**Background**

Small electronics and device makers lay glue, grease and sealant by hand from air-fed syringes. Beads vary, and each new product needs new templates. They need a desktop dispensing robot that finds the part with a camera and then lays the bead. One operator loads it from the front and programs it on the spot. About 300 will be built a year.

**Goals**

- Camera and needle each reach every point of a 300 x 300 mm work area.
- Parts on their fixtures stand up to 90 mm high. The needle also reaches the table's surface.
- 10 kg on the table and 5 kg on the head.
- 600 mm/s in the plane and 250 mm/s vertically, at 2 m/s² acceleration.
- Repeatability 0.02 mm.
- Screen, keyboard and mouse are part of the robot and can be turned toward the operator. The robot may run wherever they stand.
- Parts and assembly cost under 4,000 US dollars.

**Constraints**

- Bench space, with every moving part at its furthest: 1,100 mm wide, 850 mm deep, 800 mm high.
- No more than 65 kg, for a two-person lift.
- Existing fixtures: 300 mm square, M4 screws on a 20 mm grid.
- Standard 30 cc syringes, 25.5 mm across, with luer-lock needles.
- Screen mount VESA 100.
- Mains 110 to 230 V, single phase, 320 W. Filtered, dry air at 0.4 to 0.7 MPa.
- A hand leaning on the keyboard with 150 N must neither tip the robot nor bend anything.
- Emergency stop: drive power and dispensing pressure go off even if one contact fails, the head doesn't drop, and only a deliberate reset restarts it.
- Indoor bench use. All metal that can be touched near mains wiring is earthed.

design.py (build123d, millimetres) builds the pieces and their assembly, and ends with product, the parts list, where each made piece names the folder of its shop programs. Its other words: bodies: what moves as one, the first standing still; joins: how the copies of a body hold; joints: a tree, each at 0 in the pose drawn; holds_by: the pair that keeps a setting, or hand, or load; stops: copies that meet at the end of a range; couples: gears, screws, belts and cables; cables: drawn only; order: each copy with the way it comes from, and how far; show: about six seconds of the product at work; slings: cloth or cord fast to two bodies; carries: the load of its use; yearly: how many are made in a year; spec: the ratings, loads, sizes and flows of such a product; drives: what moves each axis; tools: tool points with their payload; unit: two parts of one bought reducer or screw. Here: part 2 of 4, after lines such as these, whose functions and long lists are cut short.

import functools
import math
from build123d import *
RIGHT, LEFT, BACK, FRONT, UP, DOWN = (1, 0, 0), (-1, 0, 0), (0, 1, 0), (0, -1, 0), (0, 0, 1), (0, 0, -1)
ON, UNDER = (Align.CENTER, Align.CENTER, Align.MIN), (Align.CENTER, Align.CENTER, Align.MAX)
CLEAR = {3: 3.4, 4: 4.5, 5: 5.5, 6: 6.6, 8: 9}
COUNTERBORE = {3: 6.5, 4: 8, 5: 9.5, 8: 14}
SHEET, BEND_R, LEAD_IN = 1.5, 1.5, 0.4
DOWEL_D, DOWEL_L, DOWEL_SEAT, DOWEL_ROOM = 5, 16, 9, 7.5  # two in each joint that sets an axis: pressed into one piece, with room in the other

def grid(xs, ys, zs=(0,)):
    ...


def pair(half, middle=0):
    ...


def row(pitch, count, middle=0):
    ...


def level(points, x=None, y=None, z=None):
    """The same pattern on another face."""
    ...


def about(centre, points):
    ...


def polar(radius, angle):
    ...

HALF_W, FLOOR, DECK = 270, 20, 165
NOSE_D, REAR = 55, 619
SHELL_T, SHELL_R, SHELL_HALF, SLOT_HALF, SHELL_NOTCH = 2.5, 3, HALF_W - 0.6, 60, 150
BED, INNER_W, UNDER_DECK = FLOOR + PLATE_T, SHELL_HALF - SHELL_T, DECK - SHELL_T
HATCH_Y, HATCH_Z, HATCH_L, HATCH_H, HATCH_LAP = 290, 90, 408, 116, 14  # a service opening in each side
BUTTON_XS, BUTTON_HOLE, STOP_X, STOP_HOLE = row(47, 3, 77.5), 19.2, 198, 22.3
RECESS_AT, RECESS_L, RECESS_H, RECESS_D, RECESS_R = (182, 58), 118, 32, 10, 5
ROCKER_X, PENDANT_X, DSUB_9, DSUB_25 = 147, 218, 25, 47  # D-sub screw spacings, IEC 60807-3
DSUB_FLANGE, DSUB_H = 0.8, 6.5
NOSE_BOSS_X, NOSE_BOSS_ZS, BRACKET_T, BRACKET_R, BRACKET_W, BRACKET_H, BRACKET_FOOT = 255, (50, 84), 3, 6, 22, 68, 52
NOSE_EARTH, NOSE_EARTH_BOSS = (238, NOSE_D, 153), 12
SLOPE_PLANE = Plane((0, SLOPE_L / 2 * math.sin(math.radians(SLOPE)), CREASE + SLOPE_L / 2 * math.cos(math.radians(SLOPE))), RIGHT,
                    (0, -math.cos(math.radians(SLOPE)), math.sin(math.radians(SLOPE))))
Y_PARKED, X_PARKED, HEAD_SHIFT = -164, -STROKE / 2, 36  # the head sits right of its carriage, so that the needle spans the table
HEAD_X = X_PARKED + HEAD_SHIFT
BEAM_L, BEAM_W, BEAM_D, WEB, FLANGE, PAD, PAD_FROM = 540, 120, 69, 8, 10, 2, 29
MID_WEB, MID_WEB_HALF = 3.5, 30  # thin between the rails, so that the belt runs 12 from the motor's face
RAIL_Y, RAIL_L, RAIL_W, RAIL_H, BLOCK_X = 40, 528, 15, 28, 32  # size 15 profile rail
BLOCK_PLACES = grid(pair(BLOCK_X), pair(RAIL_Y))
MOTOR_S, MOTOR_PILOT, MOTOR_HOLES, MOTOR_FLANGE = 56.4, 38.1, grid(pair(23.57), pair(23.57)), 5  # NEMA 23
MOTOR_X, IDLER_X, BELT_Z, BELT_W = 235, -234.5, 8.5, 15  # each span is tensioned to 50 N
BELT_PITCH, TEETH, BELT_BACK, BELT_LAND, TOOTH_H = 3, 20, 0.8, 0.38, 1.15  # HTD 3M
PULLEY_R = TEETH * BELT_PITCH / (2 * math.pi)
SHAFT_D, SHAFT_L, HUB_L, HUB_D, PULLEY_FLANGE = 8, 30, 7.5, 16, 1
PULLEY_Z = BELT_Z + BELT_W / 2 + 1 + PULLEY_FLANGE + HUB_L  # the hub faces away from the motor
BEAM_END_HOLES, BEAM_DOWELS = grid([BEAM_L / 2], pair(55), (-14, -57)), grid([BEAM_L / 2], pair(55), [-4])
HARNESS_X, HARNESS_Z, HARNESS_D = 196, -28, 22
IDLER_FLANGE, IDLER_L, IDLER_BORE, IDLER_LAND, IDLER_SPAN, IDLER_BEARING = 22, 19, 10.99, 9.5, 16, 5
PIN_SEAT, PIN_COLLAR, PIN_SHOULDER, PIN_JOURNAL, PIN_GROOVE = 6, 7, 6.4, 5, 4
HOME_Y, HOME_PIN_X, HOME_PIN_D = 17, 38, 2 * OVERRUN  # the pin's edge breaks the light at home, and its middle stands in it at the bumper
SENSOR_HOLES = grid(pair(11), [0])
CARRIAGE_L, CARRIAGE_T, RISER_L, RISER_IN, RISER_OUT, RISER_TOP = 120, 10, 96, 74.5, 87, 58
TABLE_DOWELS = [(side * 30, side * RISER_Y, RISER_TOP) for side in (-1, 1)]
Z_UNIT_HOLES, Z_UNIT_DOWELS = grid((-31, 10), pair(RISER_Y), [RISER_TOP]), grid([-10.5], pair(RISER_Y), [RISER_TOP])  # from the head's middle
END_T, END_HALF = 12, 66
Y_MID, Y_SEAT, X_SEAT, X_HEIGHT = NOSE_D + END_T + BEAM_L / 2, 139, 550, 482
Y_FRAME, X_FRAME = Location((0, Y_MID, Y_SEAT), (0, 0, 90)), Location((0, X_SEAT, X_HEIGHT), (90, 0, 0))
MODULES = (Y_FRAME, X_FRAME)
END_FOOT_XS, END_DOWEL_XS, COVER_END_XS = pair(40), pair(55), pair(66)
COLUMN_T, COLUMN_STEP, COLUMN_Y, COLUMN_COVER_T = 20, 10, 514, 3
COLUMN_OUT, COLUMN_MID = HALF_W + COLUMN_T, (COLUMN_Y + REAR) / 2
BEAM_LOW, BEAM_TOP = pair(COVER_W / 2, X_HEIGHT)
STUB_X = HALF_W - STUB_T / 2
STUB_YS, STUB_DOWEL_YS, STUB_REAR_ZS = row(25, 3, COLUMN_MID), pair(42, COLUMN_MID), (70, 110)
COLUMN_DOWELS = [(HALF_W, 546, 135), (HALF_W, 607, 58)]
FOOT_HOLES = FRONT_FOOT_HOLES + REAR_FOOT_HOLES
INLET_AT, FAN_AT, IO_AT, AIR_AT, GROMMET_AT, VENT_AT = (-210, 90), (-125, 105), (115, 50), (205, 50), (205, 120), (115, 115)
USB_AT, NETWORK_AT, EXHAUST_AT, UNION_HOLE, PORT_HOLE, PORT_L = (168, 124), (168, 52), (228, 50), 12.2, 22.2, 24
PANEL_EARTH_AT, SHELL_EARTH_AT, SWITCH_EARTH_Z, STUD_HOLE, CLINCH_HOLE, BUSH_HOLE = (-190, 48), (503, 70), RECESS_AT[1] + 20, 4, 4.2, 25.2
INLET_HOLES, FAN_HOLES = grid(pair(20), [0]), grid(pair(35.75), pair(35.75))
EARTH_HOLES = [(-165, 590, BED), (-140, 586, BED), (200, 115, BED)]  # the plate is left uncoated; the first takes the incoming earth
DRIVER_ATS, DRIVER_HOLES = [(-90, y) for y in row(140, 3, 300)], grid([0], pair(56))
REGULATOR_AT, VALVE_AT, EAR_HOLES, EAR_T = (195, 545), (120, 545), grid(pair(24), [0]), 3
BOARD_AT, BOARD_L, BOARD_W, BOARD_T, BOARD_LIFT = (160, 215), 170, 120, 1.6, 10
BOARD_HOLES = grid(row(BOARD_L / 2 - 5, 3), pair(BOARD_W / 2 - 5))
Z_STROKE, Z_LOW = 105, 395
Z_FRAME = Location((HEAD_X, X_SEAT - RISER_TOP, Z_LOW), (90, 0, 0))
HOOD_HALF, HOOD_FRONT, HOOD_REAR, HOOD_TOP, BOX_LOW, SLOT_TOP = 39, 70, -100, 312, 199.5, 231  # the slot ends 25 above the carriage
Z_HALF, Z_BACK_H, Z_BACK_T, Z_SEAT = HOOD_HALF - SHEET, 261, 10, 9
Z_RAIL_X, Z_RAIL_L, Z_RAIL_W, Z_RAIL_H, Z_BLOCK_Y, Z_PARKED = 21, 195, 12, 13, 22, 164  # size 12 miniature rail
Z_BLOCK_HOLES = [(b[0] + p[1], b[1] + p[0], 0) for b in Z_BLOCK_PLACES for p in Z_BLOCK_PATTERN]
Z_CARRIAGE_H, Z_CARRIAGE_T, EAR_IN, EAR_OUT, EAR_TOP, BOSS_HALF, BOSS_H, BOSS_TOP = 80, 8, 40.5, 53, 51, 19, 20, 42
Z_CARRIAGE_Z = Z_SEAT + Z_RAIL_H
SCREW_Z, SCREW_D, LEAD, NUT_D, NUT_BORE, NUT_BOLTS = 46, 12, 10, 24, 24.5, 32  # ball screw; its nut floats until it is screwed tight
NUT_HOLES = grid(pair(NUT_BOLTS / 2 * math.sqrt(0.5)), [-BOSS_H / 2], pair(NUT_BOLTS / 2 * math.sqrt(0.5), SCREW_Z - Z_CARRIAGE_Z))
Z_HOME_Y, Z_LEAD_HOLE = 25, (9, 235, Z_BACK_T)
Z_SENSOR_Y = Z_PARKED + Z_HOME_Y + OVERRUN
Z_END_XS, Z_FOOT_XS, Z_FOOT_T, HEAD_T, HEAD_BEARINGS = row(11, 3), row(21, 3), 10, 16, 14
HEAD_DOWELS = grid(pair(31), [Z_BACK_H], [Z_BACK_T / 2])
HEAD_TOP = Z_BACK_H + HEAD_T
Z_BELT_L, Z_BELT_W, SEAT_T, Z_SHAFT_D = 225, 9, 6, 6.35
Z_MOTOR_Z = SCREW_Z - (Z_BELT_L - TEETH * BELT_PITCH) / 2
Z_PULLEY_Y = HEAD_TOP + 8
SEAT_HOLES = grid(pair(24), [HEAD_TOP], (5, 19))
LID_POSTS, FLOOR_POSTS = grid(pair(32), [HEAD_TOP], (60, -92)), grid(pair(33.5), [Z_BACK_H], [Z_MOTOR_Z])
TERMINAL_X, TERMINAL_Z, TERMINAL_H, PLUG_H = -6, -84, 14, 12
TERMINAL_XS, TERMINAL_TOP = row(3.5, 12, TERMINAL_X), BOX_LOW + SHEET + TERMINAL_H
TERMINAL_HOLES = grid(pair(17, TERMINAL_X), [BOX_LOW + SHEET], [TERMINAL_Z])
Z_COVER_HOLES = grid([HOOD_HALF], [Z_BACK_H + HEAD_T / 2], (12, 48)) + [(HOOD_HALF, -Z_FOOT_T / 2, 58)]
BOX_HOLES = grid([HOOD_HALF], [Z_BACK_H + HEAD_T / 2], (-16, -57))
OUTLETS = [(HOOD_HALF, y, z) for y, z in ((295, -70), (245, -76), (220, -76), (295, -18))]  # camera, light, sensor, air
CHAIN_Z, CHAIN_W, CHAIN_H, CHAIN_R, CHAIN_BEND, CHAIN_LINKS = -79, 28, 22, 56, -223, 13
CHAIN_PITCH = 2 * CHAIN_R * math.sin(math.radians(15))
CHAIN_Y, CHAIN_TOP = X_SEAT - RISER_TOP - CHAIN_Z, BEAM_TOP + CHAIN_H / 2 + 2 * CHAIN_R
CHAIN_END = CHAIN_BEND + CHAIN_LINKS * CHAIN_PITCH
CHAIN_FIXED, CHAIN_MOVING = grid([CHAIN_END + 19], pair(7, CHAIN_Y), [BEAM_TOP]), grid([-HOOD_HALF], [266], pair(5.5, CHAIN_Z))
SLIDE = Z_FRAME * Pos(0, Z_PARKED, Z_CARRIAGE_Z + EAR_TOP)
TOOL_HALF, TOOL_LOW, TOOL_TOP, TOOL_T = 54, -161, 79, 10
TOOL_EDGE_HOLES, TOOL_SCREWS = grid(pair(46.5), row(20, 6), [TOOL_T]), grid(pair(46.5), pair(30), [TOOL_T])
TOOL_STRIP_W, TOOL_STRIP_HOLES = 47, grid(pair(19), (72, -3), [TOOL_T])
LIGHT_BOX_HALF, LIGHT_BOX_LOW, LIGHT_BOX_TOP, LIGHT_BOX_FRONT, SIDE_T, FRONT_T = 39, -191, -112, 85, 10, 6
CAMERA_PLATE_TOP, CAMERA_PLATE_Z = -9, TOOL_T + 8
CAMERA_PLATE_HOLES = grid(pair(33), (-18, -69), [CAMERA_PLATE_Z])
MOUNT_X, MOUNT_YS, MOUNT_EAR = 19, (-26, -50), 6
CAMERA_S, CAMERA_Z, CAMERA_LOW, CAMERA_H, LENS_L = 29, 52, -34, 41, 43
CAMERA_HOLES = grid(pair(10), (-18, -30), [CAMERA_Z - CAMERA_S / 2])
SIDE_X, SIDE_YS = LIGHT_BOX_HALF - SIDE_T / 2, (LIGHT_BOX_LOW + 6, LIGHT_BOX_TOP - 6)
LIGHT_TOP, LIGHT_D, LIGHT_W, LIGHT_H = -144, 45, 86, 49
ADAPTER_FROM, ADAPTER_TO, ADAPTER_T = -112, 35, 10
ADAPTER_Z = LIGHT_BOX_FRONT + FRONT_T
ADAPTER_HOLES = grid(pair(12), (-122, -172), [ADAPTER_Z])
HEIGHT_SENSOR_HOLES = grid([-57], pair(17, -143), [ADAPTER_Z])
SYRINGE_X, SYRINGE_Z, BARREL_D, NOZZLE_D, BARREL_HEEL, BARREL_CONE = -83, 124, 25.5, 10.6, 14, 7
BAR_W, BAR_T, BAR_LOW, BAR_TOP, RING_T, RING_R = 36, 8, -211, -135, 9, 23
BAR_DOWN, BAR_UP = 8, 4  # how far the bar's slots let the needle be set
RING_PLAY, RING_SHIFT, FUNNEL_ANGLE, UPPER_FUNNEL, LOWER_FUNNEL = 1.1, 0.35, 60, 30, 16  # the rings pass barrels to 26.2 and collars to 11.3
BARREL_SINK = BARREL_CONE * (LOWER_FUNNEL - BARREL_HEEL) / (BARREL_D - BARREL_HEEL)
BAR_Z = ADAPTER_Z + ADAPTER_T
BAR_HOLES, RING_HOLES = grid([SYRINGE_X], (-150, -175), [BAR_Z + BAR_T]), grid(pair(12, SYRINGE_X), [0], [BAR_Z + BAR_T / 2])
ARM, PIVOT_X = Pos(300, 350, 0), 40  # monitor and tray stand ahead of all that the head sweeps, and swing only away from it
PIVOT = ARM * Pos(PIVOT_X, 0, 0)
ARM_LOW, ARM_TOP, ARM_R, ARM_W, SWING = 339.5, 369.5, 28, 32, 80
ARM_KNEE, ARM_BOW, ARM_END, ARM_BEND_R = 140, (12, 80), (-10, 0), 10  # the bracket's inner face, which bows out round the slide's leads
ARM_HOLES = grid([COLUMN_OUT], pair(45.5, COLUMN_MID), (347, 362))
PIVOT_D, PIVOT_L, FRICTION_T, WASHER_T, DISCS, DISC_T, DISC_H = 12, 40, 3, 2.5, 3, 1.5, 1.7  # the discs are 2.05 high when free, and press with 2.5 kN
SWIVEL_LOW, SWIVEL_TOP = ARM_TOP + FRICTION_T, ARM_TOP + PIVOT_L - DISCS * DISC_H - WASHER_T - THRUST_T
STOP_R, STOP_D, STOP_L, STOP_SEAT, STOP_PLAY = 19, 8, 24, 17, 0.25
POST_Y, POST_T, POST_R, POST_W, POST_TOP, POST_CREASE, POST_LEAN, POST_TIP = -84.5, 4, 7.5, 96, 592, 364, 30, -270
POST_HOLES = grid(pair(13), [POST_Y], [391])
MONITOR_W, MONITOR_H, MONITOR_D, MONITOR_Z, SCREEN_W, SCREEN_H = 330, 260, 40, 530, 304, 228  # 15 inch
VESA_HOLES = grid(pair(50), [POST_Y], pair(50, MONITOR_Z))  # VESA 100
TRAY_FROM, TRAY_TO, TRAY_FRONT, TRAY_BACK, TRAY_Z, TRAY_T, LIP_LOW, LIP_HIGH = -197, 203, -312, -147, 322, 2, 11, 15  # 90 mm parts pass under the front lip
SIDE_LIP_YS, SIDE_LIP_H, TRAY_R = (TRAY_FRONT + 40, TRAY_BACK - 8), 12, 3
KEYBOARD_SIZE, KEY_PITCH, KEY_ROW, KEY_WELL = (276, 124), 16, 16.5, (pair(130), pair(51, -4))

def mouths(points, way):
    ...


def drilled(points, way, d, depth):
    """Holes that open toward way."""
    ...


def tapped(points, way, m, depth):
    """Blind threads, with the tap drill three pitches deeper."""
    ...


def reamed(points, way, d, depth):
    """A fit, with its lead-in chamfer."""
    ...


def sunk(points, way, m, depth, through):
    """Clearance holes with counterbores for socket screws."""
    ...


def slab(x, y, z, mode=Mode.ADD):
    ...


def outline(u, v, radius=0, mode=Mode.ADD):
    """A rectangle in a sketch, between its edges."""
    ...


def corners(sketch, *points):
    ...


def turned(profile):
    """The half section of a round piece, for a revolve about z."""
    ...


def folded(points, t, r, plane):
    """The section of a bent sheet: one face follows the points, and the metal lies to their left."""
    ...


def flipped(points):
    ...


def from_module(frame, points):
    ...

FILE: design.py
def make_motor_seat():
    with BuildPart() as seat:
        with BuildSketch(Plane.XZ.offset(-HEAD_TOP)):
            outline(pair(30), (Z_MOTOR_Z - 30, 26), 3)
            with Locations((0, Z_MOTOR_Z)):
                Circle(MOTOR_PILOT / 2 + 0.05, mode=Mode.SUBTRACT)
            with Locations(*[(x, z) for x, _, z in SEAT_HOLES]):
                SlotCenterToCenter(4, CLEAR[4], rotation=90, mode=Mode.SUBTRACT)
        extrude(amount=-SEAT_T)
        drilled([(x, HEAD_TOP, Z_MOTOR_Z + y) for x, y, _ in MOTOR_HOLES], FRONT, 5, SEAT_T)
    return seat.part


def make_z_carriage():
    with BuildPart() as carriage:
        slab(pair(EAR_OUT), pair(Z_CARRIAGE_H / 2), (0, Z_CARRIAGE_T))
        for side in (-1, 1):
            slab((side * EAR_IN, side * EAR_OUT), pair(Z_CARRIAGE_H / 2), (0, EAR_TOP))
        slab(pair(BOSS_HALF), pair(BOSS_H / 2), (0, BOSS_TOP))  # holds the ball nut
        reamed([(0, -BOSS_H / 2, SCREW_Z - Z_CARRIAGE_Z)], FRONT, NUT_BORE, BOSS_H)
        tapped(NUT_HOLES, FRONT, 4, 12)
        sunk(level(Z_BLOCK_HOLES, z=Z_CARRIAGE_T), UP, 3, 3, Z_CARRIAGE_T)
        tapped(level(TOOL_SCREWS, z=EAR_TOP), UP, 5, 10)
        reamed([(0, Z_HOME_Y, 0)], DOWN, HOME_PIN_D, Z_CARRIAGE_T)
    return carriage.part


def make_z_cover():
    with BuildPart() as cover:
        section = folded([(HOOD_HALF, 0), (HOOD_HALF, HOOD_FRONT), (-HOOD_HALF, HOOD_FRONT), (-HOOD_HALF, 0)], SHEET, BEND_R, Plane.XZ.offset(Z_FOOT_T))
        extrude(section, HOOD_TOP + Z_FOOT_T, dir=BACK)
        slab(pair(HOOD_HALF), (-Z_FOOT_T, SLOT_TOP), (0, Z_CARRIAGE_Z + Z_CARRIAGE_T + 1), Mode.SUBTRACT)  # the carriage passes here
        drilled(Z_COVER_HOLES, RIGHT, CLEAR[3], 2 * HOOD_HALF)
    return cover.part


def make_motor_box():
    with BuildPart() as box:
        section = folded([(-HOOD_HALF, HOOD_REAR), (HOOD_HALF, HOOD_REAR), (HOOD_HALF, -0.5)], SHEET, BEND_R, Plane.XZ.offset(-BOX_LOW))
        extrude(section, HOOD_TOP - BOX_LOW, dir=BACK)
        drilled(BOX_HOLES, RIGHT, CLEAR[3], SHEET)
        drilled(OUTLETS[:1], RIGHT, PORT_HOLE, SHEET)
        drilled(OUTLETS[1:], RIGHT, UNION_HOLE, SHEET)
    return box.part


def make_chain_plate():  # the motor box's left side, where the chain's cables enter
    with BuildPart() as plate:
        with BuildSketch(Plane.YZ.offset(-HOOD_HALF)):
            outline((BOX_LOW, HOOD_TOP), (HOOD_REAR + SHEET + 0.3, -0.5), 1)
            outline(pair(5, CHAIN_TOP + 1 - Z_LOW), pair(12, CHAIN_Z), 3, Mode.SUBTRACT)
        extrude(amount=SHEET)
        drilled(flipped(BOX_HOLES) + CHAIN_MOVING, LEFT, CLEAR[3], SHEET)
    return plate.part


def make_hood_lid():
    with BuildPart() as lid:
        with BuildSketch(Plane.XZ.offset(-HOOD_TOP)):
            outline(pair(HOOD_HALF), (HOOD_REAR, HOOD_FRONT), BEND_R + SHEET)
        extrude(amount=-SHEET)
        drilled(level(LID_POSTS, y=HOOD_TOP), FRONT, CLEAR[3], SHEET)
    return lid.part


def make_box_floor():
    with BuildPart() as floor:
        with BuildSketch(Plane.XZ.offset(-BOX_LOW)):
            outline(pair(Z_HALF - 0.3), (HOOD_REAR + 2, -0.5), 2)
        extrude(amount=-SHEET)
        drilled(level(FLOOR_POSTS + TERMINAL_HOLES, y=BOX_LOW), FRONT, CLEAR[3], SHEET)
    return floor.part


# ================================================================ Slide
def make_tool_plate():
    with BuildPart() as plate:
        with BuildSketch() as shape:
            outline(pair(TOOL_HALF), (TOOL_LOW, TOOL_TOP))
            chamfer(shape.vertices(), 6)
            outline(pair(14), (3, 66), 7, Mode.SUBTRACT)  # under the strip
            outline(pair(26), (TOOL_LOW + 14, -80), 7, Mode.SUBTRACT)  # behind the camera plate
        extrude(amount=TOOL_T)
        sunk(TOOL_EDGE_HOLES, UP, 5, 5.5, TOOL_T)
        drilled(level(CAMERA_PLATE_HOLES, z=TOOL_T), UP, 4, TOOL_T)
        drilled(TOOL_STRIP_HOLES, UP, 3, TOOL_T)
    return plate.part


def make_tool_strip():
    with BuildPart() as strip:
        with BuildSketch(Plane.XY.offset(TOOL_T)):
            outline(pair(TOOL_STRIP_W / 2), (CAMERA_PLATE_TOP + 1, TOOL_TOP - 2), 2)
        extrude(amount=SHEET)
        drilled(TOOL_STRIP_HOLES, DOWN, CLEAR[3], SHEET)
    return strip.part


def make_camera_plate():
    t = CAMERA_PLATE_Z - TOOL_T
    with BuildPart() as plate:
        slab(pair(LIGHT_BOX_HALF), (LIGHT_BOX_LOW, CAMERA_PLATE_TOP), (TOOL_T, CAMERA_PLATE_Z))
        sunk(CAMERA_PLATE_HOLES, UP, 4, 4.5, t)
        drilled(grid(pair(33), [-45], [CAMERA_PLATE_Z]), UP, CLEAR[4], t)
        drilled(grid(pair(MOUNT_X), [MOUNT_YS[0] - 12 * k for k in range(7)], [CAMERA_PLATE_Z]), UP, 3, t)
        sunk(grid(pair(SIDE_X), SIDE_YS, [TOOL_T]), DOWN, 3, 3.2, t)
    return plate.part


def make_camera_mount():
    top = CAMERA_Z - CAMERA_S / 2
    with BuildPart() as mount:
        with BuildSketch(Plane.XY.offset(CAMERA_PLATE_Z)):
            outline(pair(TOOL_STRIP_W / 2), (-66, -12), 2)
            with Locations(*grid(pair(MOUNT_X), MOUNT_YS)):
                SlotCenterToCenter(12, CLEAR[3], rotation=90, mode=Mode.SUBTRACT)
        extrude(amount=MOUNT_EAR)
        slab(pair(CAMERA_S / 2), (-36, -12), (CAMERA_PLATE_Z, top))
        sunk(level(CAMERA_HOLES, z=CAMERA_PLATE_Z), DOWN, 3, 11.5, top - CAMERA_PLATE_Z)
    return mount.part


def make_light_box_side():
    with BuildPart() as side:
        slab(pair(SIDE_T / 2), (LIGHT_BOX_LOW, LIGHT_BOX_TOP), (CAMERA_PLATE_Z, LIGHT_BOX_FRONT))
        with BuildSketch(Plane.YZ):
            outline((LIGHT_BOX_LOW - 10, LIGHT_TOP), pair(LIGHT_D / 2 + 0.5, CAMERA_Z), 3.5)
        extrude(amount=SIDE_T, both=True, mode=Mode.SUBTRACT)
        drilled([(0, SIDE_YS[0], LIGHT_BOX_FRONT)], UP, 3, LIGHT_BOX_FRONT - CAMERA_PLATE_Z)
        tapped([(0, SIDE_YS[1], LIGHT_BOX_FRONT)], UP, 3, 7)
        tapped([(0, SIDE_YS[1], CAMERA_PLATE_Z)], DOWN, 3, 7)
        drilled([(0, LIGHT_BOX_TOP, CAMERA_Z)], BACK, CLEAR[4], LIGHT_BOX_TOP - LIGHT_TOP)
    return side.part


def make_light_box_front():
    with BuildPart() as front:
        with BuildSketch(Plane.XY.offset(LIGHT_BOX_FRONT)):
            outline(pair(LIGHT_BOX_HALF), (LIGHT_BOX_LOW, LIGHT_BOX_TOP))
            with Locations((24, -146)):
                SlotOverall(22, 8, rotation=90, mode=Mode.SUBTRACT)
        extrude(amount=FRONT_T)
        sunk(grid(pair(SIDE_X), SIDE_YS, [ADAPTER_Z]), UP, 3, 3.2, FRONT_T)
        drilled(grid(pair(ADAPTER_HOLES[-1][0]), row(10, 7, -152), [ADAPTER_Z]) + grid([-31], (-152, -172), [ADAPTER_Z]), UP, CLEAR[3], FRONT_T)
    return front.part


def make_adapter_plate():
    with BuildPart() as plate:
        with BuildSketch(Plane.XY.offset(ADAPTER_Z)):
            outline((ADAPTER_FROM, ADAPTER_TO), (LIGHT_BOX_LOW, LIGHT_BOX_TOP + 1), 1)
        extrude(amount=ADAPTER_T)
        tapped(ADAPTER_HOLES + HEIGHT_SENSOR_HOLES, DOWN, 3, 7)
        drilled(level(BAR_HOLES, z=BAR_Z), UP, 4, ADAPTER_T)
    return plate.part


def make_syringe_bar():
    with BuildPart() as bar:
        slab(pair(BAR_W / 2, SYRINGE_X), (BAR_LOW, BAR_TOP), (BAR_Z, BAR_Z + BAR_T))
        for width, depth in ((COUNTERBORE[4], 4.5), (CLEAR[4], BAR_T)):
            with BuildSketch(Plane.XY.offset(BAR_Z + BAR_T)):
                with Locations(*[(x, y + (BAR_DOWN - BAR_UP) / 2) for x, y, _ in BAR_HOLES]):
                    SlotCenterToCenter(BAR_DOWN + BAR_UP, width, rotation=90)
            extrude(amount=-depth, mode=Mode.SUBTRACT)
        tapped(level(RING_HOLES, y=BAR_TOP), BACK, 3, 8)
        tapped(level(RING_HOLES, y=BAR_LOW), FRONT, 3, 8)
    return bar.part


def syringe_ring(radius, held, low, funnel):
    """The thumb screw presses a round of diameter held against two flats; a funnel of this width leads it in."""
    with BuildSketch() as bore:
        with Locations((0, RING_SHIFT)):
            Circle((held + RING_PLAY) / 2)
        with PolarLocations(held, 2, -135, 180):
            Rectangle(held, held, mode=Mode.SUBTRACT)
        fillet([v for v in bore.vertices() if v.Y < 0], 3.5)
    with BuildPart() as ring:
        with BuildSketch(Plane.XZ.offset(-low)):
            outline(pair(radius, SYRINGE_X), (BAR_Z, SYRINGE_Z))
            with Locations((SYRINGE_X, SYRINGE_Z)):
                Circle(radius)
                add(bore.sketch, mode=Mode.SUBTRACT)
        extrude(amount=-RING_T)
        if funnel:
            with Locations(*mouths([(SYRINGE_X, low + RING_T, SYRINGE_Z)], BACK)):
                Cone(0, funnel / 2, funnel / 2 / math.tan(math.radians(FUNNEL_ANGLE / 2)), align=UNDER, mode=Mode.SUBTRACT)
        drilled(level(RING_HOLES, y=low), FRONT, CLEAR[3], RING_T)
        drilled([(SYRINGE_X, low + RING_T / 2, SYRINGE_Z + radius)], UP, 4, radius)
    return ring.part


def make_upper_ring(funnel=UPPER_FUNNEL):
    return syringe_ring(RING_R, BARREL_D, BAR_TOP, funnel)


def make_lower_ring(funnel=LOWER_FUNNEL):
    return syringe_ring(BAR_W / 2, NOZZLE_D, BAR_LOW - RING_T, funnel)


# ================================================================ Monitor arm
def make_arm_bracket():
    root, pivot_y = COLUMN_OUT + COLUMN_COVER_T - PIVOT.position.X, PIVOT.position.Y
    bar = folded([(root, REAR - pivot_y), (root, ARM_KNEE), ARM_BOW, ARM_END], ARM_W, ARM_BEND_R, Plane.XY)
    with BuildPart() as bracket:
        with BuildSketch(Plane.XY.offset(ARM_LOW)) as shape:
            add(bar)
            Circle(ARM_R)
            fillet(corners(shape, (0, ARM_R), (ARM_R, 0)), ARM_BEND_R)
        extrude(amount=ARM_TOP - ARM_LOW)
        tapped([(0, 0, ARM_TOP)], UP, 10, 20)
        reamed([(0, STOP_R, ARM_TOP)], UP, STOP_D, STOP_SEAT)
        drilled([(root, y - pivot_y, z) for _, y, z in ARM_HOLES], LEFT, CLEAR[6], ARM_W)
    return bracket.part


def make_friction_washer():  # the stop pin keeps it from turning
    with BuildPart() as washer:
        with BuildSketch(Plane.XY.offset(ARM_TOP)):
            Circle(ARM_R)
            Circle(PIVOT_D / 2 + 0.15, mode=Mode.SUBTRACT)
            with Locations((0, STOP_R)):
                Circle(STOP_D / 2 + 0.05, mode=Mode.SUBTRACT)
        extrude(amount=FRICTION_T)
    return washer.part


def make_swivel():
    short = math.degrees(STOP_PLAY / STOP_R)
    (left, right), front = pair(ARM_R, -PIVOT_X), POST_Y + POST_T
    with BuildPart() as swivel:
        with BuildSketch(Plane.XY.offset(SWIVEL_LOW)):
            Polygon((left, front), (right, front), polar(ARM_R, -30), polar(ARM_R, 160), align=None)
            Circle(ARM_R)
        extrude(amount=SWIVEL_TOP - SWIVEL_LOW)
        with BuildSketch(Plane.XY.offset(SWIVEL_LOW)):  # the stop pin's groove
            SlotArc(CenterArc((0, 0), STOP_R, 90 - SWING + short, SWING - 2 * short, mode=Mode.PRIVATE), STOP_D + 2 * STOP_PLAY)
        extrude(amount=STOP_L - STOP_SEAT - FRICTION_T + 1, mode=Mode.SUBTRACT)
        reamed([(0, 0, SWIVEL_TOP)], UP, PIVOT_D, SWIVEL_TOP - SWIVEL_LOW)
        tapped(about((-PIVOT_X, POST_T), POST_HOLES), FRONT, 6, 15)
    return swivel.part


def make_monitor_post():
    knee = POST_Y - (POST_CREASE - TRAY_Z) * math.tan(math.radians(POST_LEAN))
    with BuildPart() as post:
        extrude(folded([(POST_Y, POST_TOP), (POST_Y, POST_CREASE), (knee, TRAY_Z), (POST_TIP, TRAY_Z)], POST_T, POST_R, Plane.YZ), POST_W / 2, both=True)
        with BuildSketch(Plane.XZ.offset(-POST_Y)):  # widened for the monitor's screws
            outline(pair(62), pair(62, MONITOR_Z), 6)
        extrude(amount=-POST_T)
        drilled([(0, POST_Y, MONITOR_Z)], FRONT, 70, POST_T)
        drilled(VESA_HOLES, FRONT, CLEAR[4], POST_T)
        drilled(POST_HOLES, FRONT, CLEAR[6], POST_T)
    return post.part


def make_tray():
    with BuildPart() as tray:
        section = folded([(TRAY_FRONT + TRAY_T, TRAY_Z - LIP_LOW), (TRAY_FRONT + TRAY_T, TRAY_Z), (TRAY_BACK, TRAY_Z), (TRAY_BACK, TRAY_Z + LIP_HIGH)], TRAY_T, TRAY_R, Plane.YZ.offset(TRAY_FROM))
        extrude(section, TRAY_TO - TRAY_FROM, dir=RIGHT)
        for x in ((TRAY_FROM, TRAY_FROM + 54), (TRAY_TO - 20, TRAY_TO)):  # the rear lip is shorter than the tray
            slab(x, (TRAY_BACK - 8, TRAY_BACK), (TRAY_Z, TRAY_Z + LIP_HIGH), Mode.SUBTRACT)
        lip_ends = tray.edges().filter_by(Axis.Y).group_by(Axis.Z)
        fillet([*lip_ends[0], *lip_ends[-1]], 4)
        for x in (TRAY_FROM, TRAY_TO):  # room for the side lips' bends, with a relief in front
            slab(pair(TRAY_R + 2 * TRAY_T, x), (SIDE_LIP_YS[0] - 3, SIDE_LIP_YS[1]), (TRAY_Z, TRAY_Z + TRAY_T), Mode.SUBTRACT)
        top = TRAY_Z + SIDE_LIP_H
        sides = folded([(TRAY_FROM, top), (TRAY_FROM, TRAY_Z), (TRAY_TO, TRAY_Z), (TRAY_TO, top)], TRAY_T, TRAY_R, Plane.XZ.offset(-SIDE_LIP_YS[0]))
        extrude(sides, SIDE_LIP_YS[1] - SIDE_LIP_YS[0], dir=BACK)
        fillet(tray.edges().filter_by(Axis.X).filter_by(lambda e: abs(e.center().Z - top) < 0.01), 4)
    return tray.part


def make_motion_board():
    with BuildPart() as board:
        Box(BOARD_L, BOARD_W, BOARD_T, align=ON)
        drilled(BOARD_HOLES, DOWN, 3.2, BOARD_T)
    return board.part


# ================================================================ Bought parts
@functools.cache
def make_screw(standard):
    kind, size = standard.split()
    m, length = map(int, size[1:].split("x"))
    with BuildPart() as screw:
        Cylinder(m / 2, length, align=UNDER)
        top, key = 0, m / 2
        if kind == "ISO4762":
            top, key = m, {3: 2.5, 4: 3, 5: 4, 6: 5, 8: 6}[m]
            Cylinder({3: 5.5, 4: 7, 5: 8.5, 6: 10, 8: 13}[m] / 2, top, align=ON)
        if kind == "ISO7380":
            top, key, rim = 0.55 * m, {3: 2, 4: 2.5, 5: 3, 6: 4}[m], {3: 5.7, 4: 7.6, 5: 9.5, 6: 10.5}[m] / 2
            with BuildSketch(Plane.XZ):
                with BuildLine():
                    Polyline((0.45 * m, top), (0, top), (0, 0), (rim, 0), (rim, 0.08 * m))
                    RadiusArc((0.45 * m, top), (rim, 0.08 * m), 1.1 * m)
                make_face()
            revolve(axis=Axis.Z)
        with BuildSketch(Plane.XY.offset(top)):
            RegularPolygon(key / 2, 6, major_radius=False)
        extrude(amount=-0.4 * m, mode=Mode.SUBTRACT)
    return screw.part


def make_ring(outer, bore, length):
    """A washer, sleeve, pin or bearing ring, standing on z = 0."""
    with BuildPart() as ring:
        Cylinder(outer / 2, length, align=ON)
        if bore:
            Hole(bore / 2)
    return ring.part


def make_hexagon(flats, bore, length, stud=0):
    """A nut or a standoff, standing on z = 0."""
    with BuildPart() as nut:
        with BuildSketch():
            RegularPolygon(flats / 2, 6, major_radius=False, rotation=30)
        extrude(amount=length)
        drilled([(0, 0, length)], UP, bore, min(8, length - 1) if stud else length)
        if stud:
            Cylinder(bore / 2, stud, align=UNDER)
    return nut.part


def make_clinch_nut():
    with BuildPart() as nut:
        Cylinder(3.15, 1.5, align=ON)
        Cylinder(2.1, 0.9, align=UNDER)
        Hole(1.5)
    return nut.part


def make_flange_nut():  # M4
    with BuildPart() as nut:
        add(make_hexagon(7, 4, 4.6))
        add(make_ring(10, 4, 0.8))
    return nut.part


def make_disc_spring():  # at its fitted height
    outer, inner = 25 / 2, 12.2 / 2
    with BuildPart() as disc:
        revolve(turned([(outer, -DISC_H / 2), (outer, DISC_T - DISC_H / 2), (inner, DISC_H / 2), (inner, DISC_H / 2 - DISC_T)]), Axis.Z)
    return disc.part


def make_gland(flats, height, thread, length, holes):
    """A cable gland with its hexagon and dome nut; the panel's face is z = 0. holes: x, y and diameter in its seal."""
    with BuildPart() as gland:
        Cylinder(flats / 2 - 0.2, height, align=ON)
        fillet(gland.edges().sort_by(Axis.Z)[-1], flats / 5)
        with BuildSketch(Plane.XY, Plane.XY.offset(0.42 * height)):
            RegularPolygon(flats / 2, 6, major_radius=False)
        extrude(amount=0.22 * height)
        Cylinder(thread / 2, length, align=UNDER)
        for x, y, d in holes:
            drilled([(x, y, height)], UP, d, height + length)
    return gland.part


def make_e_clip():
    with BuildPart() as clip:
        add(make_ring(9, PIN_GROOVE, 0.7))
        slab((0, 5), pair(1.7), (0, 0.7), Mode.SUBTRACT)
    return clip.part


def make_headed(head, height, shank, length):
    """A bumper or thumb screw: the head stands on z = 0."""
    with BuildPart() as part:
        Cylinder(head / 2, height, align=ON)
        fillet(part.edges().sort_by(Axis.Z)[-1], min(head, height) / 5)
        Cylinder(shank / 2, length, align=UNDER)
    return part.part

def make_pivot_screw():  # ISO 7379; the shoulder seats on z = 0
    shoulder, top = PIVOT_D / 2 - 0.02, PIVOT_L + 8
    with BuildPart() as screw:
        revolve(turned([(0, -16), (5, -16), (5, -3), (4, -3), (4, 0), (shoulder, 0), (shoulder, PIVOT_L), (9, PIVOT_L), (9, top - 0.7), (8.3, top), (0, top)]), Axis.Z)
        with BuildSketch(Plane.XY.offset(top)):
            RegularPolygon(3, 6, major_radius=False)
        extrude(amount=-4.9, mode=Mode.SUBTRACT)
    return screw.part


def make_dowel():  # ISO 2338
    with BuildPart() as dowel:
        Cylinder(DOWEL_D / 2, DOWEL_L, align=ON)
        chamfer(dowel.edges().filter_by(GeomType.CIRCLE), 0.5)
    return dowel.part


def make_rubber_foot():
    with BuildPart() as foot:
        Cone(16, 19, FLOOR, align=UNDER)
        drilled([(0, 0, -FLOOR)], DOWN, 13, FLOOR - 5.6)
        Hole(3.2)
    return foot.part


def rail_section(width, height, play):
    w, n, h = width / 2 + play, width * 0.4 + play, height
    with BuildSketch(Plane.YZ, mode=Mode.PRIVATE) as section:
        half = [(w, 0), (w, 0.45 * h), (n, 0.58 * h), (n, 0.68 * h), (w, 0.8 * h), (w, h + play)]
        Polygon(*half, *[(-y, z) for y, z in half[::-1]], align=None)
    return section.sketch


def profile_rail(length, width, height, xs, hole, head, sink):
    with BuildPart() as rail:
        extrude(rail_section(width, height, 0), length / 2, both=True)
        drilled(grid(xs, [0], [height]), UP, hole, height)
        drilled(grid(xs, [0], [height]), UP, head, sink)
    return rail.part


def ball_block(rail, rail_height, top, gap, width, steel, length, holes, m, deep):
    with BuildPart() as block:
        slab(pair(steel / 2), pair(width / 2), (gap, top))
        slab(pair(length / 2), pair(width / 2 - 0.5), (gap, top - 0.6))
        extrude(rail_section(rail, rail_height, 0.15), length / 2, both=True, mode=Mode.SUBTRACT)
        drilled(holes, UP, m, deep)
    return block.part


def make_stepper(length, shaft, hole, brake=0):
    with BuildPart() as motor:
        Box(MOTOR_S, MOTOR_S, length, align=UNDER)
        chamfer(motor.edges().filter_by(Axis.Z), 4)
        with BuildSketch(Plane.XY.offset(-MOTOR_FLANGE)):
            with PolarLocations(MOTOR_HOLES[-1][0] * math.sqrt(2) + 6, 4, 45):
                SlotCenterToCenter(12, 9.6)
        extrude(amount=-length, mode=Mode.SUBTRACT)
        drilled(MOTOR_HOLES, UP, hole, MOTOR_FLANGE)
        Cylinder(MOTOR_PILOT / 2, 1.6, align=ON)
        if brake:
            Cylinder(23, length + brake, align=UNDER)
        drilled([(0, 0, 1.6)], UP, shaft + 0.2, 6)
    return motor.part


def make_motor_shaft(d):
    with BuildPart() as shaft:
        with Locations((0, 0, -4)):
            Cylinder(d / 2, SHAFT_L + 4, align=ON)
        chamfer(shaft.edges().sort_by(Axis.Z)[-1], 0.4)
        slab(pair(d / 2), (d / 2 - 0.5, d / 2), (6, SHAFT_L), Mode.SUBTRACT)
    return shaft.part


def pulley_teeth():
    tip = PULLEY_R - BELT_LAND
    with BuildSketch(mode=Mode.PRIVATE) as teeth:
        Circle(tip - 0.02)
        with PolarLocations(tip, TEETH, 180 / TEETH):
            Polygon((0.2, -1.1), (0.2, 1.1), (-1.28, 0.65), (-1.28, -0.65), align=None, mode=Mode.SUBTRACT)
    return teeth.sketch


def make_pulley(belt, bore, flanged=True):
    with BuildPart() as pulley:
        extrude(Pos(0, 0, HUB_L) * pulley_teeth(), belt + 2 + 2 * PULLEY_FLANGE, dir=UP)
        Cylinder(HUB_D / 2, HUB_L, align=ON)
        if flanged:
            with Locations((0, 0, HUB_L), (0, 0, HUB_L + PULLEY_FLANGE + belt + 2)):
                Cylinder(12, PULLEY_FLANGE, align=ON)
        Hole(bore / 2)
        drilled([(HUB_D / 2, 0, HUB_L / 2)], RIGHT, 4, HUB_D / 2)
        drilled([(0, HUB_D / 2, HUB_L / 2)], BACK, 4, HUB_D / 2)
    return pulley.part


def make_idler():
    with BuildPart() as idler:
        extrude(pulley_teeth(), IDLER_L / 2, both=True)
        with Locations(*grid([0], [0], pair((IDLER_L - PULLEY_FLANGE) / 2))):
            Cylinder(IDLER_FLANGE / 2, PULLEY_FLANGE)
        Hole(IDLER_LAND / 2)
        for side in (-1, 1):  # two 685 bearings, 11 N7
            reamed([(0, 0, side * IDLER_L / 2)], (0, 0, side), IDLER_BORE, (IDLER_L - IDLER_SPAN) / 2 + IDLER_BEARING)
    return idler.part


def make_belt(span, width):
    """Round two 20-tooth wheels, the driving one at the origin and the other at x = -span."""
    def point(s, h):
        half, s = math.pi * PULLEY_R, s % (2 * span + 2 * math.pi * PULLEY_R)
        if s < half:
            return (PULLEY_R + h) * math.sin(s / PULLEY_R), -(PULLEY_R + h) * math.cos(s / PULLEY_R)
        if s < half + span:
            return half - s, PULLEY_R + h
        x, y = point(s - half - span, h)
        return -span - x, -y
    tooth = [(-0.95, -BELT_LAND), (-0.45, -BELT_LAND - TOOTH_H), (0.45, -BELT_LAND - TOOTH_H), (0.95, -BELT_LAND)]
    with BuildPart() as belt:
        with BuildSketch():
            with Locations((-span / 2, 0)):
                SlotCenterToCenter(span, 2 * (PULLEY_R + BELT_BACK))
            Polygon(*[point((k + 0.5) * BELT_PITCH + u, h) for k in range(round(2 * span / BELT_PITCH) + TEETH) for u, h in tooth], align=None, mode=Mode.SUBTRACT)
        extrude(amount=width / 2, both=True)
    return belt.part


def make_photo_sensor():
    with BuildPart() as sensor:
        slab(pair(15), pair(5.5), (0, 2.5))
        slab(pair(4), pair(5.5), (0, 11))
        slab(pair(4), pair(3), (4, 11), Mode.SUBTRACT)
        drilled(SENSOR_HOLES, DOWN, 3.2, 2.5)
    return sensor.part


def make_ball_screw():  # z = 0 at the back plate's foot, where the journal is 6 k5
    shoulder = HEAD_TOP - HEAD_BEARINGS
    with BuildPart() as screw:
        revolve(turned([(0, -7), (2.6, -7), (3.003, -6.6), (3.003, 0), (4.8, 0), (4.8, 2), (SCREW_D / 2, 3), (SCREW_D / 2, shoulder), (4, shoulder), (4, Z_PULLEY_Y - 0.5),
                        (3, Z_PULLEY_Y - 0.5), (3, Z_PULLEY_Y + 18), (0, Z_PULLEY_Y + 18)]), Axis.Z)
        slab(pair(3), (2.5, 3), (Z_PULLEY_Y + 1, Z_PULLEY_Y + 18), Mode.SUBTRACT)
    return screw.part


def make_ball_nut():
    with BuildPart() as nut:
        Cylinder(20, 10, align=ON)
        slab(pair(20), pair(15), (0, 10), Mode.INTERSECT)
        Cylinder(NUT_D / 2 - 0.02, 30, align=UNDER)
        Hole(SCREW_D / 2 + 0.05)
        with PolarLocations(NUT_BOLTS / 2, 4, 45):
            Hole(CLEAR[4] / 2)
    return nut.part


def make_chain():  # in the robot's frame
    low, end = BEAM_TOP + CHAIN_H / 2, HEAD_X - HOOD_HALF
    bend = [(CHAIN_BEND - CHAIN_R * math.sin(math.radians(a)), low + CHAIN_R * (1 - math.cos(math.radians(a)))) for a in range(0, 181, 30)]
    pins = [(CHAIN_END - k * CHAIN_PITCH, low) for k in range(CHAIN_LINKS)] + bend
    side = Plane.XZ.offset(-CHAIN_Y)
    with BuildPart() as chain:
        for half, width, mode in ((CHAIN_H / 2, CHAIN_W, Mode.ADD), (CHAIN_H / 2 - 2, CHAIN_W - 6, Mode.SUBTRACT)):
            with BuildSketch(side):
                inner, outer = [[(CHAIN_BEND - r * math.sin(math.radians(a)), low + CHAIN_R - r * math.cos(math.radians(a))) for a in range(0, 181, 30)] for r in pair(half, CHAIN_R)]
                Polygon((CHAIN_END + 11, low - half), *outer, (end, CHAIN_TOP + half), (end, CHAIN_TOP - half), *inner[::-1], (CHAIN_END + 11, low + half), align=None)
            extrude(amount=width / 2, both=True, mode=mode)
        with BuildSketch(side):  # gaps between the links' cross bars
            with Locations(*pins[1:]):
                Circle(CHAIN_H / 2 + 0.8)
        extrude(amount=CHAIN_W / 2 - 3, both=True, mode=Mode.SUBTRACT)
        for y, way in zip(pair(CHAIN_W / 2, CHAIN_Y), (FRONT, BACK)):
            drilled([(x, y, z) for x, z in pins], way, 7, 1)
            with BuildSketch(Plane.XZ.offset(-y)):  # seams between the links
                with Locations(*[Location(((a + c) / 2, (b + d) / 2), math.degrees(math.atan2(d - b, c - a))) for (a, b), (c, d) in zip(pins, pins[1:])]):
                    Rectangle(0.8, CHAIN_H + 2)
            extrude(amount=1, both=True, mode=Mode.SUBTRACT)
        slab((CHAIN_END + 9, CHAIN_END + 25), pair(CHAIN_W / 2, CHAIN_Y), (BEAM_TOP, BEAM_TOP + 2))
        slab((end - 2, end), pair(CHAIN_W / 2, CHAIN_Y), (CHAIN_TOP - 22, CHAIN_TOP - 9))
        drilled(CHAIN_FIXED, DOWN, CLEAR[3], 2)
        drilled(from_module(Z_FRAME, CHAIN_MOVING), RIGHT, CLEAR[3], 2)
    return chain.part


def make_panel_fitting(head, height, shank, length, bore=0):
    """A push button, bushing or bulkhead union; the panel's face is z = 0."""
    with BuildPart() as fitting:
        Cylinder(head / 2, height, align=ON)
        chamfer(fitting.edges().sort_by(Axis.Z)[-1], min(1.4, height / 2))
        Cylinder(shank / 2, length, align=UNDER)
        if bore:
            Hole(bore / 2)
        else:
            drilled([(0, 0, height)], UP, 15.3, 1)
            Cylinder(7.25, height + 0.3, align=ON)
    return fitting.part


def make_feed_through(port, plug=0):
    """A USB or network socket on each side of a panel, whose face is z = 0; plug is the length of a plug that stays in it."""
    with BuildPart() as socket:
        Cylinder(13, 2, align=ON)
        Cylinder(11, PORT_L, align=UNDER)
        with BuildSketch(Plane.XY.offset(2)):
            RectangleRounded(*port, 2 if plug else 0.5)
        extrude(amount=plug or -9, mode=Mode.ADD if plug else Mode.SUBTRACT)
    return socket.part


def make_sleeve(outer, bore, length):
    """A ferrite or a tube coupler, about its middle."""
    with BuildPart() as sleeve:
        Cylinder(outer / 2, length)
        fillet(sleeve.edges().filter_by(GeomType.CIRCLE), outer / 8)
        Hole(bore / 2)
    return sleeve.part


def make_stop_body():
    with BuildPart() as body:
        revolve(turned([(0, -18), (11, -18), (11, 0), (27.5, 0), (27.5, 2), (21, 3), (20, 13), (17.5, 13), (17, 4), (0, 4)]), Axis.Z)
        slab(pair(4), (-22, -15), (6, 13), Mode.SUBTRACT)
    return body.part


def make_stop_contacts():
    with BuildPart() as contacts:
        slab(pair(18), pair(13), (-47, -12))
        drilled([(0, 0, -12)], UP, 22, 6)
        drilled(grid(pair(12), pair(6), [-47]), DOWN, 5.5, 3)
    return contacts.part


def make_stop_head():
    with BuildPart() as head:
        with Locations((0, 0, 13)):
            Cylinder(15.5, 11, align=ON)
        fillet(head.edges().sort_by(Axis.Z)[-1], 5)
        with Locations((0, 0, 4)):
            Cylinder(9, 9, align=ON)
    return head.part


def make_rocker_body():
    with BuildPart() as body:
        slab(pair(16), pair(12.5), (0, 2.2))
        slab(pair(15), pair(11), (-17, 0))
        slab(pair(11.2), pair(9.2), (0, 2.2), Mode.SUBTRACT)
        for side in (-1, 1):  # sprung catches
            slab((side * 12.8, side * 14.1), pair(11), (-14, -0.5), Mode.SUBTRACT)
            slab((side * 12.8, side * 15), pair(11), (-SHEET, -0.5), Mode.SUBTRACT)
            with BuildSketch(Plane.XZ):
                Polygon(*[(side * 15, -8), (side * 15.6, -SHEET), (side * 15, -SHEET)][::side], align=None)
            extrude(amount=5, both=True)
        with Locations(*grid(pair(7), pair(5), [-21.5])):
            Box(0.8, 6.3, 9)
    return body.part


def make_rocker():
    with BuildPart() as rocker:
        with BuildSketch(Plane.XZ):
            Polygon((-11, 0), (11, 0), (11, 6), (0, 3.4), (-11, 3), align=None)
        extrude(amount=9, both=True)
    return rocker.part


def make_dsub(span):
    with BuildPart() as socket:
        with BuildSketch():
            Trapezoid(span - 8, 8, 80, rotation=180)
        extrude(amount=DSUB_H)
        with BuildSketch():
            RectangleRounded(span + 6, 12.5, 1)
        extrude(amount=DSUB_FLANGE)
        slab(pair(span / 2 - 4), pair(4.5), (-10, 0))
        drilled(grid(pair(span / 2), [0]), DOWN, 3.1, DSUB_FLANGE)
        count = 5 if span == DSUB_9 else 13
        drilled(grid(row(2.77, count), [1.42], [DSUB_H]) + grid(row(2.77, count - 1), [-1.42], [DSUB_H]), UP, 1.2, 3)
    return socket.part


def make_inlet():
    with BuildPart() as inlet:
        slab(pair(25), pair(18), (0, 3))
        with BuildSketch():
            RectangleRounded(27, 31.5, 2)
        extrude(amount=-24)
        slab(pair(12), (-3, 13), (-14, 3), Mode.SUBTRACT)
        with Locations((-7, 3, -8), (7, 3, -8), (0, 7, -8)):
            Box(2, 4, 12)
        with Locations(*grid(row(7, 3), [0], [-28])):
            Box(0.8, 4.8, 8)
        drilled(INLET_HOLES, DOWN, CLEAR[3], 3)
    return inlet.part


def make_fan():
    with BuildPart() as fan:
        with BuildSketch():
            RectangleRounded(80, 80, 4)
            Circle(38.2, mode=Mode.SUBTRACT)
            Circle(17.5)
            with PolarLocations(27, 7):
                Rectangle(25, 2)
        extrude(amount=25)
        drilled(FAN_HOLES, DOWN, 4, 25)
    return fan.part


def make_supply(width, length, holes, m):
    with BuildPart() as supply:
        Box(width, length, 30, align=ON)
        slab(pair(width / 2), (-length / 2, 14 - length / 2), (17, 30), Mode.SUBTRACT)  # the terminal strip's step
        with Locations(*grid(row(8, 9), pair(length / 5, 7), [30])):
            Box(3, length / 4, 2, mode=Mode.SUBTRACT)
        drilled(holes, DOWN, m, 5)
    return supply.part


def make_eared(size, foot, holes, across=False):
    """A boxed unit on a mounting flange, with its row of terminals or ports on top."""
    with BuildPart() as unit:
        Box(*size, align=ON)
        Box(*foot, EAR_T, align=ON)
        drilled(holes, DOWN, CLEAR[4], EAR_T)
        drilled(grid(row(size[0] / 6, 5), [0], [size[2]]) if across else grid([0], row(size[1] / 6, 5), [size[2]]), UP, 3.5, 4)
    return unit.part


def make_head_terminal():
    with BuildPart() as terminal:
        slab(pair(22, TERMINAL_X), (TERMINAL_TOP - TERMINAL_H, TERMINAL_TOP), pair(8, TERMINAL_Z))
        drilled(TERMINAL_HOLES, FRONT, 3, 7)
        drilled(grid(TERMINAL_XS, [TERMINAL_TOP], [TERMINAL_Z + 4]), BACK, 2.6, 4)
    return terminal.part


def make_head_plug():  # ends the chain's leads; reached behind the chain plate
    with BuildPart() as plug:
        slab(pair(22, TERMINAL_X), (TERMINAL_TOP, TERMINAL_TOP + PLUG_H), (TERMINAL_Z - 8, TERMINAL_Z))
        drilled(grid(TERMINAL_XS, [TERMINAL_TOP + PLUG_H], [TERMINAL_Z - 4]), BACK, 2.6, 4)
    return plug.part


def make_camera():
    with BuildPart() as camera:
        slab(pair(CAMERA_S / 2), (CAMERA_LOW, CAMERA_LOW + CAMERA_H), pair(CAMERA_S / 2, CAMERA_Z))
        chamfer(camera.edges().filter_by(Axis.Y), 1)
        drilled(CAMERA_HOLES, DOWN, 3, 5)
        drilled([(0, CAMERA_LOW, CAMERA_Z)], FRONT, 25.4, 5)  # C mount, 1"-32
        slab(pair(12.5), pair(7, CAMERA_LOW + CAMERA_H + 7), pair(5, CAMERA_Z))  # screw-locked USB plug
        slab(pair(6), pair(15, CAMERA_LOW + CAMERA_H + 15), pair(4.5, CAMERA_Z))
        with Locations(*mouths(grid(pair(9.5), [CAMERA_LOW + CAMERA_H], [CAMERA_Z]), BACK)):
            Cylinder(2.2, 30, align=ON)
    return camera.part


def make_lens():
    with BuildPart() as lens:
        revolve(turned([(0, -4), (12.7, -4), (12.7, 0), (14, 0), (14, 8), (13, 8), (13, 11), (15, 11), (15, 20), (14, 20), (14, 23), (15, 23), (15, 35), (14, 35), (14, 38),
                        (15, 38), (15, LENS_L), (12.5, LENS_L), (11, LENS_L - 3), (0, LENS_L - 2)]), Axis.Z)
    return lens.part


def make_light():
    with BuildPart() as light:
        slab(pair(LIGHT_W / 2), (LIGHT_TOP - LIGHT_H, LIGHT_TOP), pair(LIGHT_D / 2, CAMERA_Z))
        chamfer(light.edges().filter_by(Axis.X), 3.5)
        drilled([(0, LIGHT_TOP, CAMERA_Z)], BACK, 34, LIGHT_H)
        drilled(grid(pair(SIDE_X), [LIGHT_TOP], [CAMERA_Z]), BACK, 4, 10)
    return light.part


def make_height_sensor():
    with BuildPart() as sensor:
        slab((-72, -52), (-165, -121), (ADAPTER_Z - 25, ADAPTER_Z))
        drilled(HEIGHT_SENSOR_HOLES, UP, 3.2, 25)
        drilled([(-65, -165, ADAPTER_Z - 12)], FRONT, 9, 1)
    return sensor.part


def make_barrel():  # 30 cc, z = 0 at the foot of its cone
    with BuildPart() as barrel:
        revolve(turned([(2, -11), (NOZZLE_D / 2, -11), (NOZZLE_D / 2, 0), (BARREL_HEEL / 2, 0), (BARREL_D / 2, BARREL_CONE), (BARREL_D / 2, 117), (11.3, 117), (11.3, 8), (2, 1)]), Axis.Z)
        with BuildSketch(Plane.XY.offset(117)):
            SlotOverall(44, 27)
            Circle(11.3, mode=Mode.SUBTRACT)
        extrude(amount=-2.5)
    return barrel.part


def make_piston():
    with BuildPart() as piston:
        revolve(turned([(0, 66), (11.28, 74), (11.28, 88), (10, 88), (10, 75), (0, 68)]), Axis.Z)
    return piston.part


def make_barrel_cap():
    with BuildPart() as cap:
        with BuildSketch(Plane.XY.offset(112)):
            Ellipse(28, 16)
        extrude(amount=11)
        slab(pair(22.2), pair(16), (114.5, 117), Mode.SUBTRACT)
        slab(pair(16), pair(16), (112, 117), Mode.SUBTRACT)
        revolve(turned([(0, 104), (11.28, 104), (11.28, 123), (15, 123), (7, 128), (7, 140), (4, 140), (4, 150), (0, 150)]), Axis.Z)
        Hole(2)
    return cap.part


def make_needle_hub():  # luer lock, ISO 80369-7
    with BuildPart() as hub:
        revolve(turned([(0.4, -23), (1.6, -23), (3, -11), (2, -11), (2, -5), (1.2, -5), (0.4, -20)]), Axis.Z)
    return hub.part


def make_monitor():
    front = POST_Y - MONITOR_D
    with BuildPart() as monitor:
        with BuildSketch(Plane.XZ.offset(-front)):
            outline(pair(MONITOR_W / 2), pair(MONITOR_H / 2, MONITOR_Z), 9)
        extrude(amount=-20)
        fillet(monitor.edges().group_by(Axis.Y)[0], 3)
        with BuildSketch(Plane.XZ.offset(-front - 20)):
            outline(pair(138), pair(105, MONITOR_Z), 30)
        extrude(amount=20 - MONITOR_D, taper=40)
        slab(pair(SCREEN_W / 2), (front, front + 4), pair(SCREEN_H / 2, MONITOR_Z + 1), Mode.SUBTRACT)
        drilled(VESA_HOLES, BACK, 4, 9)
        with Locations(*mouths(grid([158], [front], [MONITOR_Z - 119, *row(12, 4, MONITOR_Z - 83)]), FRONT)):
            Cylinder(3, 0.6, align=ON)
    return monitor.part


def make_screen():
    with BuildPart() as screen:
        slab(pair(SCREEN_W / 2 - 1.2), pair(0.75, POST_Y - MONITOR_D + 3.25), pair(SCREEN_H / 2 - 1.2, MONITOR_Z + 1))
    return screen.part


def make_keyboard():
    with BuildPart() as case:
        with BuildSketch():
            RectangleRounded(*KEYBOARD_SIZE, 6)
        extrude(amount=15)
        chamfer(case.edges().group_by(Axis.Z)[-1], 2)
        slab(*KEY_WELL, (11, 15), Mode.SUBTRACT)
    return case.part


def make_keys():
    rows = [[1] * 3 + [1.25, 5.75] + [1] * 6, [2.25] + [1] * 10 + [1.75, 1, 1], [1.75] + [1] * 11 + [2.25, 1], [1.5] + [1] * 12 + [1.5, 1], [1] * 13 + [2, 1], [1] * 16]
    with BuildPart() as keys:
        slab(*KEY_WELL, (11, 12))
        with BuildSketch(Plane.XY.offset(12)):
            for y, widths in zip(row(KEY_ROW, 6, -4), rows):
                for k, w in enumerate(widths):
                    outline(pair(KEY_PITCH * w / 2 - 1.5, KEY_PITCH * (sum(widths[:k]) + (w - sum(widths)) / 2)), pair(KEY_PITCH / 2 - 1.5, y))
        extrude(amount=7)
    return keys.part


def make_mouse():
    with BuildPart() as mouse:
        for y, half, high in ((-48, 8, 5), (-41, 19, 18), (-25, 27, 29), (-4, 27, 33), (19, 26, 27), (39, 21, 18), (48, 11, 9)):
            with BuildSketch(Plane.XZ.offset(-y)):
                with BuildLine():
                    Spline((half, 0), (0.72 * half, 0.76 * high), (0, high), (-0.72 * half, 0.76 * high), (-half, 0), tangents=((0, 1), (0, -1)))
                    Line((-half, 0), (half, 0))
                make_face()
        loft()
        slab(pair(35), pair(0.4, 2), (14, 40), Mode.SUBTRACT)  # seams of the two buttons
        slab(pair(0.4), (2, 48), (7, 40), Mode.SUBTRACT)
        with Locations(Location((0, 26, 18), (0, 90, 0))):
            Cylinder(9, 6)
    return mouse.part


# ================================================================ Places of all copies
def seats(frame, points, way, sink=0):
    """Places on a face that looks toward way, or sink below it."""
    return [frame * place * Pos(0, 0, -sink) for place in mouths(points, way)]


def twice(places):
    """The same places on the Y module, then on the X module."""
    return [frame * place for frame in MODULES for place in places]


def both_sides(frame, points, sink=0):
    return seats(frame, points, RIGHT, sink) + seats(frame, flipped(points), LEFT, sink)


def on_carriages(places):
    return [frame * place for frame in CARRIAGES for place in places]


def set_screws(pulley, bore):
    """One on the shaft's flat, one on its round."""
    return seats(pulley, [(0, bore / 2 + 3.5, HUB_L / 2)], BACK) + seats(pulley, [(bore / 2 + 4, 0, HUB_L / 2)], RIGHT)


def on_rear(at, y=REAR + SHEET):
    return Location((at[0], y, at[1]), (-90, 0, 180))


NUT_T, TAG_T, TOOTHED_T, STRIP_TOOTHED_T = 2.5, 0.8, 0.5, 0.4
OUTSIDE_LEADS = [(3.5, 3.5, 5), (3.5, -3.5, 4), (-3.5, 3.5, 3), (-3.5, -3.5, 3)]  # video, monitor supply, keyboard, mouse
HOME, UPRIGHT, BEHIND = Location(), Rot(-90, 0, 0), Location((0, 0, -SHEET), (180, 0, 0))
CARRIAGES = Y_CARRIAGE, X_CARRIAGE = Y_FRAME * Pos(Y_PARKED, 0, 0), X_FRAME * Pos(X_PARKED, 0, 0)
MOTOR, IDLER, HEAD_SEAT = Pos(MOTOR_X, 0, -MID_WEB), Pos(IDLER_X, 0, BELT_Z), X_CARRIAGE * Pos(HEAD_SHIFT, 0, 0)
PULLEY, TENSION = Location((MOTOR_X, 0, PULLEY_Z), (0, 180, 0)), Pos(IDLER_X, 0, -MID_WEB)
ENDS = [Pos(0, Y_MID - BEAM_L / 2, 0), Location((0, Y_MID + BEAM_L / 2, 0), (0, 0, 180))]
PANEL = SLOPE_PLANE.location
Z_CARRIAGE, Z_SCREW = Z_FRAME * Pos(0, Z_PARKED, Z_CARRIAGE_Z), Z_FRAME * Pos(0, 0, SCREW_Z) * UPRIGHT
Z_MOTOR = Z_FRAME * Pos(0, HEAD_TOP, Z_MOTOR_Z) * UPRIGHT
Z_MOTOR_PULLEY, Z_SCREW_SPUN = Z_MOTOR * Pos(0, 0, Z_PULLEY_Y - HEAD_TOP), Z_SCREW * Rot(0, 0, 180 / TEETH)
Z_SCREW_PULLEY, Z_SENSOR = Z_SCREW_SPUN * Pos(0, 0, Z_PULLEY_Y), Z_FRAME * Location((0, Z_SENSOR_Y, Z_BACK_T), (0, 0, 90))
SYRINGE = SLIDE * Pos(SYRINGE_X, BAR_LOW - BARREL_SINK, SYRINGE_Z) * UPRIGHT
CAMERA_SOCKET = Z_FRAME * Location(OUTLETS[0], (0, 90, 0))
FERRITE, COUPLER = Location((240, 260, 346), (0, -28, 0)), Location((-37, 476, 580), (90, 0, 0))
IDLER_BEARINGS = twice([IDLER * Pos(0, 0, z) for z in (-IDLER_SPAN / 2, IDLER_SPAN / 2 - IDLER_BEARING)])
Z_BEARINGS = [Z_SCREW * Pos(0, 0, HEAD_TOP - z) for z in (HEAD_BEARINGS, HEAD_BEARINGS / 2)]
ROCKER = Location((ROCKER_X, RECESS_D, RECESS_AT[1]), (90, 0, 0))
BOARD_POSTS = [Pos(*p) for p in level(about(BOARD_AT, BOARD_HOLES), z=BED)]
LID_H, FLOOR_H = HOOD_TOP - HEAD_TOP, Z_BACK_H - BOX_LOW - SHEET
HATCHES = [Location((-SHELL_HALF, HATCH_Y, HATCH_Z), (0, 0, 180)), Pos(SHELL_HALF, HATCH_Y, HATCH_Z)]
REAR_GLAND, BEAM_BUSH = on_rear(GROMMET_AT), Pos(HARNESS_X, X_SEAT - HARNESS_Z, BEAM_TOP)
EARTH_STUDS = [  # each with its sheet's thickness; the sheet is left bare of paint under the tag
    (on_rear(PANEL_EARTH_AT) * Rot(180, 0, 0), SHEET), (Pos(RECESS_AT[0], RECESS_D, SWITCH_EARTH_Z) * UPRIGHT, SHEET), (Location((-SHELL_HALF, *SHELL_EARTH_AT), (0, 90, 0)), SHELL_T),
    *[(hatch * Location((SHEET, 0, 0), (0, -90, 0)), SHEET) for hatch in HATCHES]]
EARTH_SEATS = [Pos(*p) for p in EARTH_HOLES] + [Pos(*NOSE_EARTH) * UPRIGHT]  # bare metal, a toothed washer, the tag and a screw
DOWELS = {  # by the piece that they are pressed into
    **{f"Column foot-{k}": seats(HOME, grid([side * STUB_X], STUB_DOWEL_YS, [BED]), DOWN) + seats(HOME, level(COLUMN_DOWELS, x=side * HALF_W), (side, 0, 0)) for k, side in ((1, -1), (2, 1))},
    **{f"End plate-{k}": seats(end, grid(END_DOWEL_XS, [-END_T / 2], [BED]), DOWN) for k, end in enumerate(ENDS, 1)},
    **{f"Axis beam-{k}": both_sides(frame, BEAM_DOWELS) for k, frame in enumerate(MODULES, 1)},
    "Carriage-1": seats(Y_CARRIAGE, TABLE_DOWELS, UP), "Head carriage-1": seats(HEAD_SEAT, Z_UNIT_DOWELS, UP), "Z back-1": seats(Z_FRAME, HEAD_DOWELS, BACK)}

PLACES = {
    "Nose bracket": [Pos(x, NOSE_D, BED) for x in pair(NOSE_BOSS_X)], "End plate": ENDS, "Cover end": ENDS, "Column foot": [Pos(x, 0, 0) for x in pair(STUB_X)],
    "Rubber foot": [Pos(*p) for p in FOOT_HOLES], "Push button": [PANEL * Pos(x, 0, 0) for x in BUTTON_XS], "Board standoff": BOARD_POSTS,
    "Stepper driver": [Pos(*at, BED) for at in DRIVER_ATS], "Inlet nut": [on_rear(INLET_AT, REAR) * Location(p, (180, 0, 0)) for p in INLET_HOLES],
    "Axis beam": twice([HOME]), "Rail": twice([Pos(0, y, 0) for y in pair(RAIL_Y)]), "Ball block": on_carriages([Pos(*p) for p in BLOCK_PLACES]),
    "Stepper motor": twice([MOTOR]), "Motor shaft": twice([MOTOR]), "Drive pulley": twice([PULLEY]), "Long belt": twice([Pos(MOTOR_X, 0, BELT_Z)]),
    "Tension block": twice([TENSION]), "Idler pin": twice([TENSION]), "Idler": twice([IDLER * Rot(0, 0, 180 / TEETH)]), "Idler inner ring": IDLER_BEARINGS, "Idler outer ring": IDLER_BEARINGS,
    "Idler spacer": twice([IDLER * Pos(0, 0, IDLER_BEARING - IDLER_SPAN / 2)]), "Idler clip": twice([IDLER * Pos(0, 0, IDLER_SPAN / 2 + 0.1)]),
    "Belt clamp": CARRIAGES, "Clamp cap": CARRIAGES, "Home pin": on_carriages([Pos(HOME_PIN_X, HOME_Y, RAIL_H + CARRIAGE_T - 32)]),
